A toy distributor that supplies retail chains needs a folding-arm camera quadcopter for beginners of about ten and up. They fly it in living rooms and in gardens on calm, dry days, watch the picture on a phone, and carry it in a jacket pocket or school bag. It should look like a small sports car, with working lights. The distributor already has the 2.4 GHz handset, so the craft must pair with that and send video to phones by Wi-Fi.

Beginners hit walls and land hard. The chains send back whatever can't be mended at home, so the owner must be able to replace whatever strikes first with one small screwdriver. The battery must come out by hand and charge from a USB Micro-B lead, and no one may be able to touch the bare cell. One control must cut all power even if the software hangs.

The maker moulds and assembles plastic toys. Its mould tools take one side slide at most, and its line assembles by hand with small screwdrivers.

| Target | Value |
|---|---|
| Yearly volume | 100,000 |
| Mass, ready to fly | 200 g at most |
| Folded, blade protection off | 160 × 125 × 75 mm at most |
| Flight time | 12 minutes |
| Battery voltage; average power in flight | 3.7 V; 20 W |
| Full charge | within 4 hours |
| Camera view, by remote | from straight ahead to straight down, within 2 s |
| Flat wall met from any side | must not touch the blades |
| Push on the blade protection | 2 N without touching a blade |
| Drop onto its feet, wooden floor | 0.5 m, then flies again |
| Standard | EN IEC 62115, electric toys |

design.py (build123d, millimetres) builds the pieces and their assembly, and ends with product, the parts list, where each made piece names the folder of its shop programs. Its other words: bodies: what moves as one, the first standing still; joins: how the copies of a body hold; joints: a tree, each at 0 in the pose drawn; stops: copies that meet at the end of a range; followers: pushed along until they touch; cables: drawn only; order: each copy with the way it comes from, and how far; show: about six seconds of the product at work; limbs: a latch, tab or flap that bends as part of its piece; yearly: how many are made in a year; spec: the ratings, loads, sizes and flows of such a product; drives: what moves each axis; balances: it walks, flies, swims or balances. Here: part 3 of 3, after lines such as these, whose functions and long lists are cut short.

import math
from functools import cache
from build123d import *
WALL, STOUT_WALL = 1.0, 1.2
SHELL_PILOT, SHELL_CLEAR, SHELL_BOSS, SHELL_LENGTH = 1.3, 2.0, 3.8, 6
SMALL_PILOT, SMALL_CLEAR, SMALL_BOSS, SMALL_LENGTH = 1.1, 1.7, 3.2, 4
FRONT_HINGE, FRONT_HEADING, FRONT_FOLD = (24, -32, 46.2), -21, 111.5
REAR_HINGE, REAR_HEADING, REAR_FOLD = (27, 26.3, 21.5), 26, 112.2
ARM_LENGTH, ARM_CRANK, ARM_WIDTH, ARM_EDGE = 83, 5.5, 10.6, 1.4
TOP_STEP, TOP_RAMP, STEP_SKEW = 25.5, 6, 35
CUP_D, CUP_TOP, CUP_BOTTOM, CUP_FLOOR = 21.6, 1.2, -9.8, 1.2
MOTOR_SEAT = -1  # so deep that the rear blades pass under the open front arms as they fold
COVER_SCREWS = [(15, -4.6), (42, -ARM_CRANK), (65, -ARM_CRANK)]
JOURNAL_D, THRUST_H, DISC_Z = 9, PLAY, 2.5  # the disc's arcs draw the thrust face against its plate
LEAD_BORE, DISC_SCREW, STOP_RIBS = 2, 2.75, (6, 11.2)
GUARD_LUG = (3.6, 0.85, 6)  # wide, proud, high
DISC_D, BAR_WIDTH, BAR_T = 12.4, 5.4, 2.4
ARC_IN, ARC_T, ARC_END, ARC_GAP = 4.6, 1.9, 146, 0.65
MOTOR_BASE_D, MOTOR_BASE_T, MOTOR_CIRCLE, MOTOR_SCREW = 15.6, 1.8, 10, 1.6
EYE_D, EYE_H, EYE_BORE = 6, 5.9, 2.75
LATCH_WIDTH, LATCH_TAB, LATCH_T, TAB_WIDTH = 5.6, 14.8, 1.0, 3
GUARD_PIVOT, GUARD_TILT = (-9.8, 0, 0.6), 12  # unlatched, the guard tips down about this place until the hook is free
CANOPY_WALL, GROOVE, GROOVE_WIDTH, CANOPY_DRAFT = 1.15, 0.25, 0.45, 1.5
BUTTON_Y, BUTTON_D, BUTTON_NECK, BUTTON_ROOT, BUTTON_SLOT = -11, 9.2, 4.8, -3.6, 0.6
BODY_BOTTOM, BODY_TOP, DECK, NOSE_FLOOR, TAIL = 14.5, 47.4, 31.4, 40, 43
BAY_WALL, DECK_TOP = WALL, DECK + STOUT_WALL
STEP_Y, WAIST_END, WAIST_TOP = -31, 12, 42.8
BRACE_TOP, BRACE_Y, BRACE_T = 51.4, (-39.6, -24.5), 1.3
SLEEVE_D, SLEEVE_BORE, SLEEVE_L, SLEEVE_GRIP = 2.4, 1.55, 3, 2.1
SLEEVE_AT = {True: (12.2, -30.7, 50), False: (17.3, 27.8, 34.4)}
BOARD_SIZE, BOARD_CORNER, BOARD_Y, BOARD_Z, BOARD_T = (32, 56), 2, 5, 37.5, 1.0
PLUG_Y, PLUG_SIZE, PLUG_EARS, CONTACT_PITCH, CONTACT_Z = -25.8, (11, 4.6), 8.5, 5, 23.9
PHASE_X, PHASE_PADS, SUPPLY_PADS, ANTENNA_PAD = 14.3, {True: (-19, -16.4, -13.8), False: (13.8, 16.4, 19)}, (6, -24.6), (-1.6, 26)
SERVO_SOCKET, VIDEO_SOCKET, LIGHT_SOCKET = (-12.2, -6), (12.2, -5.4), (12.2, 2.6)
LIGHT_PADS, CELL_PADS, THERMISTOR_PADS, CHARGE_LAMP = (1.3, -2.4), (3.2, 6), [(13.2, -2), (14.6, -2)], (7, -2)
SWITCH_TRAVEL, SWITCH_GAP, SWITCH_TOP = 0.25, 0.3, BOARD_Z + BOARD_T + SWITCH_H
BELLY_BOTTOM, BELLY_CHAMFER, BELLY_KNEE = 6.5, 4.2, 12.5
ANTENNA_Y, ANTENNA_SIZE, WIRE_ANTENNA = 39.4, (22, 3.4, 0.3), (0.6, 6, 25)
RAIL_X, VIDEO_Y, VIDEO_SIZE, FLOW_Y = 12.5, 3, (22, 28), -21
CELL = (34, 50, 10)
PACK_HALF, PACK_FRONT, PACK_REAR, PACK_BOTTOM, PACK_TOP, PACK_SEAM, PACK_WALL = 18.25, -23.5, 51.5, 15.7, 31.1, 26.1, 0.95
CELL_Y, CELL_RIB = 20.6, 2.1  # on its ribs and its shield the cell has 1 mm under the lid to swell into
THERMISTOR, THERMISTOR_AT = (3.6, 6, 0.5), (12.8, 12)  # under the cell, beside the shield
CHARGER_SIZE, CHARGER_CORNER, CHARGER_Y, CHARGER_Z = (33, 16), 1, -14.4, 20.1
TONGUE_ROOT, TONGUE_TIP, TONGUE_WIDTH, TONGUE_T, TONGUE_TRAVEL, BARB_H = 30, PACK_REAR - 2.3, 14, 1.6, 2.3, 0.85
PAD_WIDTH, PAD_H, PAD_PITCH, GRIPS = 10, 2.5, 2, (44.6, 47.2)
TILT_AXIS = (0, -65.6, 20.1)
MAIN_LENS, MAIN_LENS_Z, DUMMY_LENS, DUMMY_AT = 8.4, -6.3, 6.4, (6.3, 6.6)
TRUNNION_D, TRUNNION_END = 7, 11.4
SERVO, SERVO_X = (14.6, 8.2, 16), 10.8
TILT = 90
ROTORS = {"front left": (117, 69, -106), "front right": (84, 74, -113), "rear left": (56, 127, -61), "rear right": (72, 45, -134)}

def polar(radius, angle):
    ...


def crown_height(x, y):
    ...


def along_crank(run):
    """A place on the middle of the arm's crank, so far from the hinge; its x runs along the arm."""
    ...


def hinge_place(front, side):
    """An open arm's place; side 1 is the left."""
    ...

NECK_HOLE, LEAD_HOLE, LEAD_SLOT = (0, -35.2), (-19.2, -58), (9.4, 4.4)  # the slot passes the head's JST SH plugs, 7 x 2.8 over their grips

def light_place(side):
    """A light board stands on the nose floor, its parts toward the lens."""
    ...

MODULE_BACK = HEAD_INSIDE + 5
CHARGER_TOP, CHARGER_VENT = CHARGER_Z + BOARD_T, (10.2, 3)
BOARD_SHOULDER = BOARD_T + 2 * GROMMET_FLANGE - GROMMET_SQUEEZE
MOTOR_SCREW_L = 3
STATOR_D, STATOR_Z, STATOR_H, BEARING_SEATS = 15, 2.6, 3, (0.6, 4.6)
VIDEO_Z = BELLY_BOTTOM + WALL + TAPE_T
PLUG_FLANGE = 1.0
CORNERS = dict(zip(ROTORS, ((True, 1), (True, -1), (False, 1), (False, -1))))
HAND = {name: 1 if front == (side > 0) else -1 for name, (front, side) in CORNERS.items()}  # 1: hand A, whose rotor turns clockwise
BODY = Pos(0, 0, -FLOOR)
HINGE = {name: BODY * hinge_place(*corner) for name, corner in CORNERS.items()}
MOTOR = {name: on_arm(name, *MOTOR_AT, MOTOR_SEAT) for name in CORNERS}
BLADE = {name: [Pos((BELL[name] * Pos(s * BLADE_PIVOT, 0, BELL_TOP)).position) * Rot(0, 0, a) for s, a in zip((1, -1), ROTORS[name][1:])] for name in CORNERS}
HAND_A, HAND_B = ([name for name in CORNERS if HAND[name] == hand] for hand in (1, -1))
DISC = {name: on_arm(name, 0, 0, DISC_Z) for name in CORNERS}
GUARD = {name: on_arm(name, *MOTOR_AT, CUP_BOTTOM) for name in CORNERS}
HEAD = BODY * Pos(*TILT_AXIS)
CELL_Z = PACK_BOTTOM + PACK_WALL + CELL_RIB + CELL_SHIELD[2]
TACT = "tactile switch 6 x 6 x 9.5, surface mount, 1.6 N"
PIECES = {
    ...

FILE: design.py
    "Battery socket": {"bought": "battery blade socket, 2 poles at 5 mm, 15 A, for a board", "material": "PA6 and brass", "finish": "black plastic", "grams": 0.5},
    "Board grommet": {"bought": "silicone damping grommet 4.6 x 2.4, bore 2.4, for a 3.2 hole", "material": "silicone", "finish": "red rubber", "grams": 0.03},
    "Lead sleeve": {"bought": "neoprene rubber sleeve 2.4 x 1.55 x 3", "material": "rubber", "finish": "black rubber", "grams": 0.01},
    "Power switch": {"bought": TACT, "material": "PA6", "finish": "black plastic", "grams": 0.25},
    "Power switch stem": {"bought": TACT, "material": "pom", "finish": "grey plastic", "grams": 0.088},
    "Motor screw, nylon patch": {"bought": f"ISO7045 M{MOTOR_SCREW}x{MOTOR_SCREW_L}"},
    "Small screw": {"bought": f"TAPPING 1.4x{SMALL_LENGTH}"},
    "Shell screw": {"bought": f"TAPPING 1.7x{SHELL_LENGTH}"},
    "Board screw": {"bought": "thread-forming shoulder screw for grommets, 1.7 x 4, shoulder 2.4 x 2.2, head 4.6", "material": "steel", "finish": "zinc steel", "grams": 0.24,
                    "threads": [{"male": True, "d": 1.7, "pitch": -0.64, "from": [0, 0, -BOARD_SHOULDER], "to": [0, 0, -BOARD_SHOULDER - SMALL_LENGTH]}]},
}

spot = lambda place, *p: [round(v, 3) for v in (place * Pos(*p)).position]
way = lambda place, *v: [round(c, 4) for c in ((place * Pos(*v)).position - place.position).normalized()]
copies = lambda piece, first, count: [f"{piece}-{first + k}" for k in range(count)]
put = lambda what, source, travel, **more: {"put": [what] if isinstance(what, str) else what, "from": list(source), "travel": travel, **more}
first = lambda *what: {"put": list(what)}
ABOVE, BELOW, AHEAD, BEHIND = (0, 0, 1), (0, 0, -1), (0, -1, 0), (0, 1, 0)

# How far each blade swings before it meets its neighbour; nothing holds it but its own spin
BLADE_SWING = {"front left": ([-85.8, 178.2], [-90.8, 173.4]), "front right": ([-120.4, 143.8], [-113.4, 150.8]), "rear left": ([-193.0, 62.8], [-177.4, 70.8]), "rear right": ([-106.8, 157.4], [-107.8, 156.4])}
LATCH_OPEN, GUARD_OFF, DETENT_LIFT, BUTTON_PUSH, STOW_SKEW = 8, 52, 5, 4.2, 10
TONGUE_LIFT = round(math.degrees(math.asin(TONGUE_TRAVEL / (TONGUE_TIP - TONGUE_ROOT))), 1)
turned = lambda angle: round((angle + 180) % 360 - 180, 1)


def stowed(name):
    """The rotor's and blades' angles at which both blades lie back along their arm, turned a little away from the body."""
    heading = math.degrees(math.atan2(*way(HINGE[name], 1, 0, 0)[1::-1]))
    bell, *blades = ROTORS[name]
    swings = lambda turn: [turned(heading + 180 + HAND[name] * STOW_SKEW - blade - turn) for blade in blades]
    inside = lambda turn: all(low < a < high for a, (low, high) in zip(swings(turn), BLADE_SWING[name]))
    turn = max((turned(heading + s * 90 - bell) for s in (1, -1)), key=inside)
    return {f"{name} rotor": -HAND[name] * turn, **{f"{name} blade {k + 1}": a for k, a in enumerate(swings(turn))}}


def guard_off(name):
    return {f"{name} guard latch": LATCH_OPEN, f"{name} guard.turn": GUARD_TILT, f"{name} guard.slide": GUARD_OFF}


def lead(d, colour, body, *points):
    """A cable through (place, direction) on one body, or (body, place, direction); places are measured like the body's pieces."""
    return {"d": d, "finish": f"{colour} plastic", "through": [[p[0] if len(p) > 2 else body, spot(BODY, *p[-2]), list(p[-1])] for p in points]}


bodies, joints, stops, limbs, followers, drives, joins, cables, arm_steps, rotor_steps = {"frame": []}, [], [], [], [], [], [], [], [], []
MOTOR_LEAD, LEAD_BEND = 0.7, 2.1
for n, (name, (front, side)) in enumerate(CORNERS.items()):
    hand, letter = HAND[name], "A" if HAND[name] > 0 else "B"
    twin = (HAND_A if hand > 0 else HAND_B).index(name)
    arm, cover, disc, guard, bell = f"Arm {letter}-{twin + 1}", f"{'Front' if front else 'Rear'} arm cover {letter}-1", f"Hinge disc-{n + 1}", f"Guard-{n + 1}", f"Motor bell-{n + 1}"
    motor = [f"Motor base-{n + 1}", f"Motor stator-{n + 1}", *copies("Motor bearing", 2 * n + 1, 2)]
    blades, blade_screws = copies(f"Propeller blade {letter}", 2 * twin + 1, 2), copies("Blade screw, thread lock", 2 * n + 1, 2)
    motor_screws, cover_screws, disc_screws = copies("Motor screw, nylon patch", 3 * n + 1, 3), copies("Small screw", 3 * n + 1, 3), copies("Shell screw", 2 * n + 13, 2)
    bodies |= {f"{name} arm": [arm, cover, disc, *motor, *motor_screws, *cover_screws, *disc_screws], f"{name} rotor": [bell, *blade_screws], f"{name} guard": [guard]}

    # The rear arms fold first, with their guards off, and pass under the front arms; the front legs then clear them.
    # Open, an arm meets a wall of the lower body. Folded, a front arm meets the canopy's shoulder and a rear arm the camera's cheek.
    rear, fold = name.replace("front", "rear"), FRONT_FOLD if front else REAR_FOLD
    tip = {"at": spot(GUARD[name], *GUARD_PIVOT), "axis": way(GUARD[name], 0, 1, 0), "angle": GUARD_TILT}
    after = {**guard_off(rear), **stowed(rear), **({f"{rear} fold": REAR_FOLD, **stowed(name)} if front else {})}
    joints += [{"name": f"{name} fold", "type": "hinge", "on": "frame", "moves": f"{name} arm", "at": spot(HINGE[name], 0, 0, 0), "axis": [0, 0, hand], "range": [0, fold],
                "after": after, "holds_by": [disc, "Lower body-1"], "lifted": True},
               {"name": f"{name} rotor", "type": "hinge", "on": f"{name} arm", "moves": f"{name} rotor", "at": spot(MOTOR[name], 0, 0, STATOR_Z), "axis": [0, 0, -hand]},
               {"name": f"{name} guard", "type": "turn-slide", "on": f"{name} arm", "moves": f"{name} guard", "at": tip["at"], "axis": [0, 0, -1], "about": tip["axis"], "range": {"turn": [0, GUARD_TILT], "slide": [0, GUARD_OFF]},
                "comes_out": True, "after": {f"{name} guard latch": LATCH_OPEN, f"{name} guard.turn": GUARD_TILT}, "holds_by": [guard, arm], "lifted": True}]
    folded_on = "Canopy-1" if front else f"{'Left' if side > 0 else 'Right'} cheek-1"
    stops += [{"joint": f"{name} fold", "at": 0, "between": [arm, "Lower body-1"]}, {"joint": f"{name} fold", "at": fold, "between": [arm, folded_on]}, {"joint": f"{name} guard.turn", "at": 0, "between": [guard, arm]}]
    for k, blade in enumerate(blades):
        bodies[f"{name} blade {k + 1}"] = [blade]
        joints.append({"name": f"{name} blade {k + 1}", "type": "hinge", "on": f"{name} rotor", "moves": f"{name} blade {k + 1}", "at": spot(BLADE[name][k], 0, 0, EYE_H / 2), "axis": [0, 0, 1], "range": BLADE_SWING[name][k]})
        stops += [{"joint": f"{name} blade {k + 1}", "at": end, "between": [blade, blades[1 - k]]} for end in BLADE_SWING[name][k]]
    for k, s in enumerate((1, -1), 1):
        reach, root = DISC_D / 2 + 0.1, BAR_WIDTH / 2 + 0.05
        near, far = sorted((s * root, s * reach))
        limbs.append({"name": f"{name} detent {k}", "of": disc, "box": [[-reach, near, -1], [reach, far, ARC_T + 0.1]],
                      "at": spot(DISC[name], s * (ARC_IN + 0.1), s * root, ARC_T / 2), "axis": way(DISC[name], 0, s, 0), "range": [0, DETENT_LIFT]})
        followers.append({"joint": f"{name} detent {k}", "between": [f"{name} detent {k}", "Lower body-1"], "toward": -1})
    limbs += [{"name": f"{name} guard latch", "of": guard, "box": [[CUP_D / 2 - 0.2, -LATCH_WIDTH / 2 - 0.1, 0.05], [LATCH_TAB + 0.1, LATCH_WIDTH / 2 + 0.1, 9]],
               "at": spot(GUARD[name], CUP_D / 2 + GUARD_LUG[1] + 0.5, 0, 0), "axis": way(GUARD[name], 0, 1, 0), "range": [0, LATCH_OPEN]}]
    drives.append({"joint": f"{name} rotor", "by": [motor[1], bell], "rated": 0.004, "peak": 0.007, "speed": 63000, "brake": False})

    arm_steps += [{"group": f"{name} arm", "steps": [first(arm), put([*motor, bell], ABOVE, 15), put(motor_screws, BELOW, 16), put(cover, BELOW, 12), put(cover_screws, BELOW, 10)]},
                  put(f"@{name} arm", BELOW, 8, path=[[0, 0, -4], [side * 40, 0, 0]]), put(disc, ABOVE, 30), put(disc_screws, ABOVE, 30), put(f"Lead sleeve-{n + 1}", ABOVE, 25)]
    rotor_steps += [put(blades, ABOVE, 12), put(blade_screws, ABOVE, 14), put(guard, BELOW, GUARD_OFF, turn=tip)]

    # Three phase leads: down through the cup's floor, along the channel, up through the journal, through their sleeve, and down into the board's top
    hinge, body, (sx, sy, sz) = hinge_place(front, side), f"{name} arm", SLEEVE_AT[front]
    for k, colour in enumerate(("red", "black", "white")):
        step, pad, (u, v), lane = (k - 1) * 0.8, PHASE_PADS[front][k] + BOARD_Y, polar(0.41, 120 * k), 3.2 - ARM_CRANK
        local = [((ARM_LENGTH - 7.2, -ARM_CRANK - step, MOTOR_SEAT + STATOR_Z), (0, 0, -1)), ((ARM_LENGTH - 7.2, -ARM_CRANK - step, MOTOR_SEAT - 0.6), (0, 0, -1)), ((ARM_LENGTH - 8.2, lane - 1 - 0.4 * step, -4.6 - 0.8 * step), (-0.6, 0.7, -0.4)),
                 *(((x, lane, -4.6 - step), (-1, 0, 0)) for x in (ARM_LENGTH - 11.4, COVER_SCREWS[2][0], COVER_SCREWS[1][0])), ((TOP_STEP, lane, -3.6 - step), (-1, 0, 0)),
                 *((spot(along_crank(run), 0, off, -4.1 - step), way(along_crank(run), -1, 0, 0)) for run, off in ((16, 3.5), (STOP_RIBS[1], 2.9), (STOP_RIBS[0], 2))),
                 ((2.2, 0.2 + 0.5 * step, -4.4 - 0.7 * step), (-1, 0, 0.1)), ((u, v, -1.2), (0, 0, 1)), ((u, v, DISC_Z + BAR_T), (0, 0, 1))]
        through = [[body, spot(hinge, x, hand * y, z), way(hinge, dx, hand * dy, dz)] for (x, y, z), (dx, dy, dz) in local]
        x, y, z = (FRONT_HINGE if front else REAR_HINGE)[:2] + (through[-1][1][2],)
        sleeve = [((sx + u, sy + end * SLEEVE_L / 2, sz + v), (0, 1 if front else -1, 0)) for end in ((-1, 1) if front else (1, -1))]
        if front:
            rest = [((x - 2.8, y - 0.8 + step, z + 2.3), (-1, -0.4, 0)), ((sx + 3.6, sy - 5.2 + step, BRACE_TOP + 1.2), (-1, -0.1, -0.3)), *sleeve, ((PHASE_X - 1, pad - 4, sz - 4), (0.1, 1, -0.8)), ((PHASE_X, pad, BOARD_Z + BOARD_T), (0, 0, -1))]
        else:
            rest = [((x - 2.2 + u, y + 1.8 + v, z + 3.4), (-0.7, 0.6, 0.6)), ((sx + 3.2, sy + 4.2 + step, sz - 0.5), (-1, 0, 0.4)), *sleeve, ((PHASE_X + 2 * LEAD_BEND, pad - 0.2, BOARD_Z + 2.5), (0, 0, 1)),
                    ((PHASE_X + LEAD_BEND, pad, BOARD_Z + 2.5 + LEAD_BEND), (-1, 0, 0)), ((PHASE_X, pad, BOARD_Z + 2.5), (0, 0, -1)), ((PHASE_X, pad, BOARD_Z + BOARD_T), (0, 0, -1))]
        cables.append(lead(MOTOR_LEAD, colour, "frame", *through, *(((side * p[0], *p[1:]), (side * w[0], *w[1:])) for p, w in rest)))

HEAD_COPIES = ["Camera front shell-1", "Camera rear shell-1", "Camera face-1", "Dummy lens-1", "Dummy lens-2", "Front camera-1", "Tilt servo case-1", *copies("Small screw", 13, 2)]
bodies |= {"camera": HEAD_COPIES, "battery": ["Battery tray-1", "Battery lid-1", "Battery cell-1", "Cell shield-1", "Cell thermistor-1", "Charge board-1", "Battery socket-1"], "switch stem": ["Power switch stem-1"]}
joints += [{"name": "camera tilt", "type": "hinge", "on": "frame", "moves": "camera", "at": spot(HEAD, 0, 0, 0), "axis": [1, 0, 0], "range": [0, TILT]},
           {"name": "battery", "type": "slide", "on": "frame", "moves": "battery", "at": spot(BODY, 0, CELL_Y, PACK_SEAM), "axis": [0, 1, 0], "range": [0, TAIL - PACK_FRONT + 2], "comes_out": True,
            "after": {"battery latch": TONGUE_LIFT}, "holds_by": ["battery latch", "Belly cover-1"]},  # the barb catches 0.75 deep
           {"name": "power switch", "type": "slide", "on": "frame", "moves": "switch stem", "at": spot(BODY, 0, BUTTON_Y, SWITCH_TOP), "axis": [0, 0, -1], "range": [0, SWITCH_TRAVEL]}]
stops += [{"joint": "battery", "at": 0, "between": ["Battery lid-1", "Battery plug-1"]}, {"joint": "battery latch", "at": TONGUE_LIFT, "between": ["battery latch", "Battery lid-1"]}]

limbs += [{"name": "battery latch", "of": "Battery tray-1", "box": [[-TONGUE_WIDTH / 2 - 0.1, TONGUE_ROOT, PACK_BOTTOM - PAD_H - 0.1], [TONGUE_WIDTH / 2 + 0.1, TONGUE_TIP + 0.3, PACK_BOTTOM + TONGUE_T + 0.05]],
           "at": spot(BODY, 0, TONGUE_ROOT, PACK_BOTTOM + TONGUE_T / 2), "axis": [1, 0, 0], "range": [0, TONGUE_LIFT]},
          {"name": "power button", "of": "Canopy-1", "box": [[-BUTTON_D / 2 - 0.1, BUTTON_Y - BUTTON_D / 2 - 0.1, SWITCH_TOP], [BUTTON_D / 2 + 0.1, BUTTON_ROOT - 0.1, 60]],
           "at": spot(BODY, 0, BUTTON_ROOT, crown_height(0, BUTTON_ROOT) - CANOPY_WALL / 2), "axis": [1, 0, 0], "range": [0, BUTTON_PUSH]}]
followers.append({"joint": "power switch", "between": ["Power switch stem-1", "power button"], "toward": -1})
drives.append({"joint": "camera tilt", "by": ["Tilt servo case-1", "Tilt servo output-1"], "rated": 0.01, "peak": 0.02, "speed": 60, "brake": False})

joins += [["Roof hatch-1", "Canopy-1", "glue"], *([f"{side} {lamp}-1", "Canopy-1", "glue"] for side in ("Left", "Right") for lamp in ("headlamp lens", "tail lamp")),
          *([part, "Camera front shell-1", "glue"] for part in ("Camera face-1", "Dummy lens-1", "Dummy lens-2", "Front camera-1", "Tilt servo case-1")), ["Tilt servo output-1", "Left cheek-1", "press"],
          *([part, "Lower body-1", "glue"] for part in copies("Light board", 1, 2)),
          ["Foam tape-1", "Belly cover-1", "glue"], ["Video board-1", "Foam tape-1", "glue"], ["Flow camera-1", "Belly cover-1", "glue"], ["Power switch-1", "Main board-1", "solder"],
          ["Wi-Fi antenna-1", "Belly cover-1", "glue"], ["Radio antenna-1", "Main board-1", "solder"], ["Battery socket-1", "Charge board-1", "solder"],
          *([sleeve, "Lower body-1", "glue"] for sleeve in copies("Lead sleeve", 1, 4)),  # squeezed in its fork, with a drop of cyanoacrylate
          ["Cell shield-1", "Battery tray-1", "glue"], ["Battery cell-1", "Cell shield-1", "glue"], ["Cell thermistor-1", "Battery cell-1", "glue"],  # by transfer tape
          ["Battery lid-1", "Battery tray-1", "weld"]]


def through_trunnion(offset):
    """From inside the head, through the right trunnion and its cheek, onto the nose floor."""
    _, y, z = TILT_AXIS
    return [("camera", (-TRUNNION_END + 0.4, y + offset, z), (-1, 0, 0)), ((-18.6, y + offset, z), (-1, 0, 0)), ((-22.6, y + offset, z + 4.6), (0, 0, 1)),
            ((LEAD_HOLE[0] - 0.4, LEAD_HOLE[1] + offset, NOSE_FLOOR - 7), (0, 0.1, 1)), ((LEAD_HOLE[0], LEAD_HOLE[1] + offset, NOSE_FLOOR + 0.5), (0, 0, 1)), ((-14.6, LEAD_HOLE[1] + offset, NOSE_FLOOR + 5), (1, 0, 0))]


BOARD_TOP, DOWN, OVER_BRACES = BOARD_Z + BOARD_T, (0, 0, -1), BRACE_TOP + 1
on_board = lambda x, y, high=0: (x, BOARD_Y + y, BOARD_TOP + high)
in_head = lambda x, y, z: (x, TILT_AXIS[1] + y, TILT_AXIS[2] + z)
VIDEO_FRONT = VIDEO_Y - VIDEO_SIZE[1] / 2
for side, colour in ((1, "red"), (-1, "black")):
    cables += [lead(1.4, colour, "frame", ((side * CONTACT_PITCH / 2, PLUG_Y - 0.8, DECK_TOP + PLUG_FLANGE), ABOVE), ((side * CONTACT_PITCH / 2, PLUG_Y - 0.8, BOARD_TOP + 1), ABOVE),
                    ((side * (CONTACT_PITCH / 2 + SUPPLY_PADS[0]) / 2, (PLUG_Y - 0.8 + BOARD_Y + SUPPLY_PADS[1]) / 2, BOARD_TOP + 5.4), (side * 0.4, 1, 0)), (on_board(side * SUPPLY_PADS[0], SUPPLY_PADS[1]), DOWN)),
               lead(1.4, colour, "battery", ((side * CELL_PADS[0], CELL_Y - CELL[1] / 2, CHARGER_TOP + 4), AHEAD), ((side * CELL_PADS[0], CHARGER_Y + CELL_PADS[1], CHARGER_TOP), DOWN))]
    for s, core in ((1, "red"), (-1, "black")):
        board = light_place(side)
        cables.append(lead(0.6, core, "frame", (spot(board, s * LIGHT_PADS[0], LIGHT_PADS[1], 0), way(board, 0, 0, -1)), ((side * 12 + 0.4 * s, -61.4, NOSE_FLOOR + 2.6), (-side, 0.8, 0)),
                           ((side * 6 + 0.4 * s, -51, NOSE_FLOOR + 3), (0, 1, 0.4)), *(((side * 9.4 + 0.4 * s, y, OVER_BRACES), BEHIND) for y in (BRACE_Y[0], STEP_Y + 2)),
                           ((side * 9 + 0.4 * s, -4, BOARD_TOP + 10.6), BEHIND),
                           (on_board(side * LIGHT_SOCKET[0], LIGHT_SOCKET[1] + 0.5 * s), DOWN)))
for s, (x, y) in zip((-1, 1), THERMISTOR_PADS):
    # Ahead under the cell, up between it and the tray's wall, and over that wall to the board
    under, lane, rise = CELL_Z - THERMISTOR[2] / 2, THERMISTOR_AT[0] + 0.4 * s, CELL_Y - CELL[1] / 2 - 0.4
    cables.append(lead(0.4, "black", "battery", ((lane, THERMISTOR_AT[1] - THERMISTOR[1] / 2, under), AHEAD), ((lane, rise + 1.8, under - 1.4), AHEAD), *(((lane, rise, z), ABOVE) for z in (under + 0.4, CHARGER_TOP + 0.6)),
                       ((lane, CHARGER_Y + 3, CHARGER_TOP + 6.9), AHEAD), ((x, CHARGER_Y + y, CHARGER_TOP + 3.3), DOWN), ((x, CHARGER_Y + y, CHARGER_TOP), DOWN)))
for k, colour in zip((-1, 0, 1), ("brown", "red", "orange")):
    s = 0.6 * k
    cables.append(lead(0.55, colour, "frame", ("camera", in_head(SERVO_X - SERVO[0], 0.6 + s, -0.6), (-1, 0, 0)), *through_trunnion(0.6 + s), ((-3.8 - s, -51, NOSE_FLOOR + 6), (0, 1, 0.3)),
                       *(((-7.3 - s, y, OVER_BRACES), BEHIND) for y in (BRACE_Y[0], STEP_Y + 2)), ((-10.4 - s, -9, BOARD_TOP + 9), (-0.2, 1, 0)), (on_board(SERVO_SOCKET[0], SERVO_SOCKET[1] + 1.25 * k), DOWN)))
cables += [lead(1.2, "black", "frame", ("camera", in_head(-2.9, MODULE_BACK, MAIN_LENS_Z), BEHIND), ("camera", in_head(-6.2, -1.4, -4.6), (-0.3, 0.1, 1)), *through_trunnion(-0.9),
                ((-1.8, -51, NOSE_FLOOR + 6), (0, 1, 0.3)), ((-5.2, BRACE_Y[0], OVER_BRACES), BEHIND), *(((-5, NECK_HOLE[1], z), DOWN) for z in (BODY_TOP, 22)), ((-6.8, -28, 14), BEHIND), ((-6, VIDEO_FRONT + 0.5, VIDEO_Z + 1.4), BEHIND)),
           lead(1.4, "white", "frame", ((6, VIDEO_FRONT + 0.5, VIDEO_Z + 1.4), AHEAD), ((6.8, -28, 14), AHEAD), *(((5, NECK_HOLE[1], z), ABOVE) for z in (22, BODY_TOP)),
                ((5.6, STEP_Y + 0.6, OVER_BRACES), BEHIND), ((10.4, -8, BOARD_TOP + 9), (0.2, 1, 0)), (on_board(*VIDEO_SOCKET), DOWN)),
           lead(0.3, "orange", "frame", ((0, FLOW_Y + 2, BELLY_BOTTOM + WALL + 4), ABOVE), ((0, FLOW_Y + 7, BELLY_BOTTOM + WALL + 7), BEHIND), ((0, VIDEO_Y - 8.6, VIDEO_Z + 2.4), BEHIND)),
           lead(0.8, "grey", "frame", ((9, VIDEO_Y + VIDEO_SIZE[1] / 2, VIDEO_Z + 0.4), BEHIND), ((9, ANTENNA_Y - 6, VIDEO_Z + 1.6), BEHIND), ((9, ANTENNA_Y, BELLY_BOTTOM + WALL + ANTENNA_SIZE[2]), (0, 1, -1)))]

order = [first("Lower body-1"), *arm_steps,
         {"group": "head", "steps": [first("Camera front shell-1"), put(["Dummy lens-1", "Dummy lens-2"], AHEAD, 8), put("Camera face-1", AHEAD, 8), put("Front camera-1", BEHIND, 20),
                                     put(["Tilt servo case-1", "Tilt servo output-1"], BEHIND, 15), put("Camera rear shell-1", BEHIND, 15), put(copies("Small screw", 13, 2), BEHIND, 16),
                                     put("Left cheek-1", (1, 0, 0), 12), put("Right cheek-1", (-1, 0, 0), 12)]},
         put("@head", BELOW, 40), put(copies("Shell screw", 1, 4), ABOVE, 20), put("Battery plug-1", ABOVE, 30), put(copies("Small screw", 15, 2), ABOVE, 25),
         {"group": "main board", "steps": [first("Main board-1"), put(["Power switch-1", "Power switch stem-1"], ABOVE, 10), put("Radio antenna-1", ABOVE, 8), put(copies("Board grommet", 1, 4), ABOVE, 6)]},
         put("@main board", ABOVE, 25), put(copies("Board screw", 1, 4), ABOVE, 20), put(copies("Light board", 1, 2), ABOVE, 15),
         {"group": "canopy", "steps": [first("Canopy-1"), put(["Left headlamp lens-1", "Right headlamp lens-1"], BEHIND, 8, path=[[0, 8, 0], [0, 0, -25]]),
                                       put(["Left tail lamp-1", "Right tail lamp-1"], BELOW, 25), put("Roof hatch-1", ABOVE, 8)]},
         put("@canopy", ABOVE, 40), put(copies("Shell screw", 5, 4), BELOW, 50),
         {"group": "belly", "steps": [first("Belly cover-1"), put("Foam tape-1", ABOVE, 30), put("Video board-1", ABOVE, 30), put(["Flow camera-1", "Wi-Fi antenna-1"], ABOVE, 30)]},
         put("@belly", BELOW, 35), put(copies("Shell screw", 9, 4), BELOW, 35), *rotor_steps,
         {"group": "charger", "steps": [first("Charge board-1"), put("Battery socket-1", ABOVE, 8)]},
         {"group": "cell", "steps": [first("Battery cell-1"), put("Cell shield-1", BELOW, 6), put("Cell thermistor-1", BELOW, 6)]},
         {"group": "battery", "steps": [first("Battery tray-1"), put("@charger", ABOVE, 12), put("@cell", ABOVE, 14), put("Battery lid-1", ABOVE, 14)]},
         put("@battery", BEHIND, 75)]

spread = {f"{name} blade {k + 1}": turned(bell + 180 * k - blade) for name, (bell, *blades) in ROTORS.items() for k, blade in enumerate(blades)}
spin = lambda turns: {f"{name} rotor": 360 * turns for name in CORNERS}

product = {
    "name": "Folding-arm camera quadcopter",
    "yearly": 100000,
    "balances": True,
    "pieces": PIECES,
    "bodies": bodies,
    "joins": joins,
    "joints": joints,
    "stops": stops,
    "limbs": limbs,
    "followers": followers,
    "drives": drives,
    # PACK: 3.7 V from the cell through its protection (which opens at 14 A at the least, 23 A as a rule), the blade contacts and two 20 AWG leads.
    #   On the main board it reaches only the push-button controller, the 3.3 V regulator and the main switch, two P-channel MOSFETs.
    # VBAT: PACK behind the main switch, 5 A in hover; the flight controller limits full throttle so that PACK gives 12 A at most.
    #   It feeds four three-phase MOSFET bridges on the main board, 2.7 A each at most, and each bridge its motor by three 28 AWG leads.
    #   The bridges time the motors by back-EMF: there is no encoder and no brake.
    # VSW: VBAT behind a switch of the flight controller's, 1 A: the video board (four-core lead, with the flow camera's data), the servo (three-core lead) and both light boards (two leads each).
    # 3V3: from PACK, enabled together with the main switch, 0.2 A: flight controller, the bridges' controllers, inertial sensor, barometer, radio, and the two tail LEDs on the board's edges.
    #   Both cameras take their supply from the video board by their own leads.
    # Stop: a press of 1.5 s on the power button makes the push-button controller turn off the main switch and the regulator, whatever the firmware does: VBAT, VSW and 3V3 are then dead.
    # Charging: from USB at 5 V, 0.6 A, about 3.5 hours; the thermistor on the cell (two leads) stops it outside 0 to 45 C.
    "cables": cables,
    "order": order,
    "show": [{"move": {"power button": BUTTON_PUSH}, "seconds": 0.3}, {"move": {"power button": 0}, "light": True, "seconds": 0.3},
             {"move": {**spread, **spin(1)}, "seconds": 0.8}, {"move": {**spin(5), "camera tilt": TILT}, "seconds": 1.6, "steady": True}, {"move": {**spin(8), "camera tilt": 0}, "seconds": 1.2, "steady": True},
             {"move": {**{key: value + 8 * 360 * key.endswith("rotor") for name in CORNERS for key, value in stowed(name).items()}}, "seconds": 0.8},
             {"move": {"front left fold": 30, "front right fold": 30, "rear left fold": 30, "rear right fold": 30}, "seconds": 1}],
    "spec": {"grams": 158, "volts": 3.7, "watts": 20, "run_hours": 0.2, "use": "toy"},
}
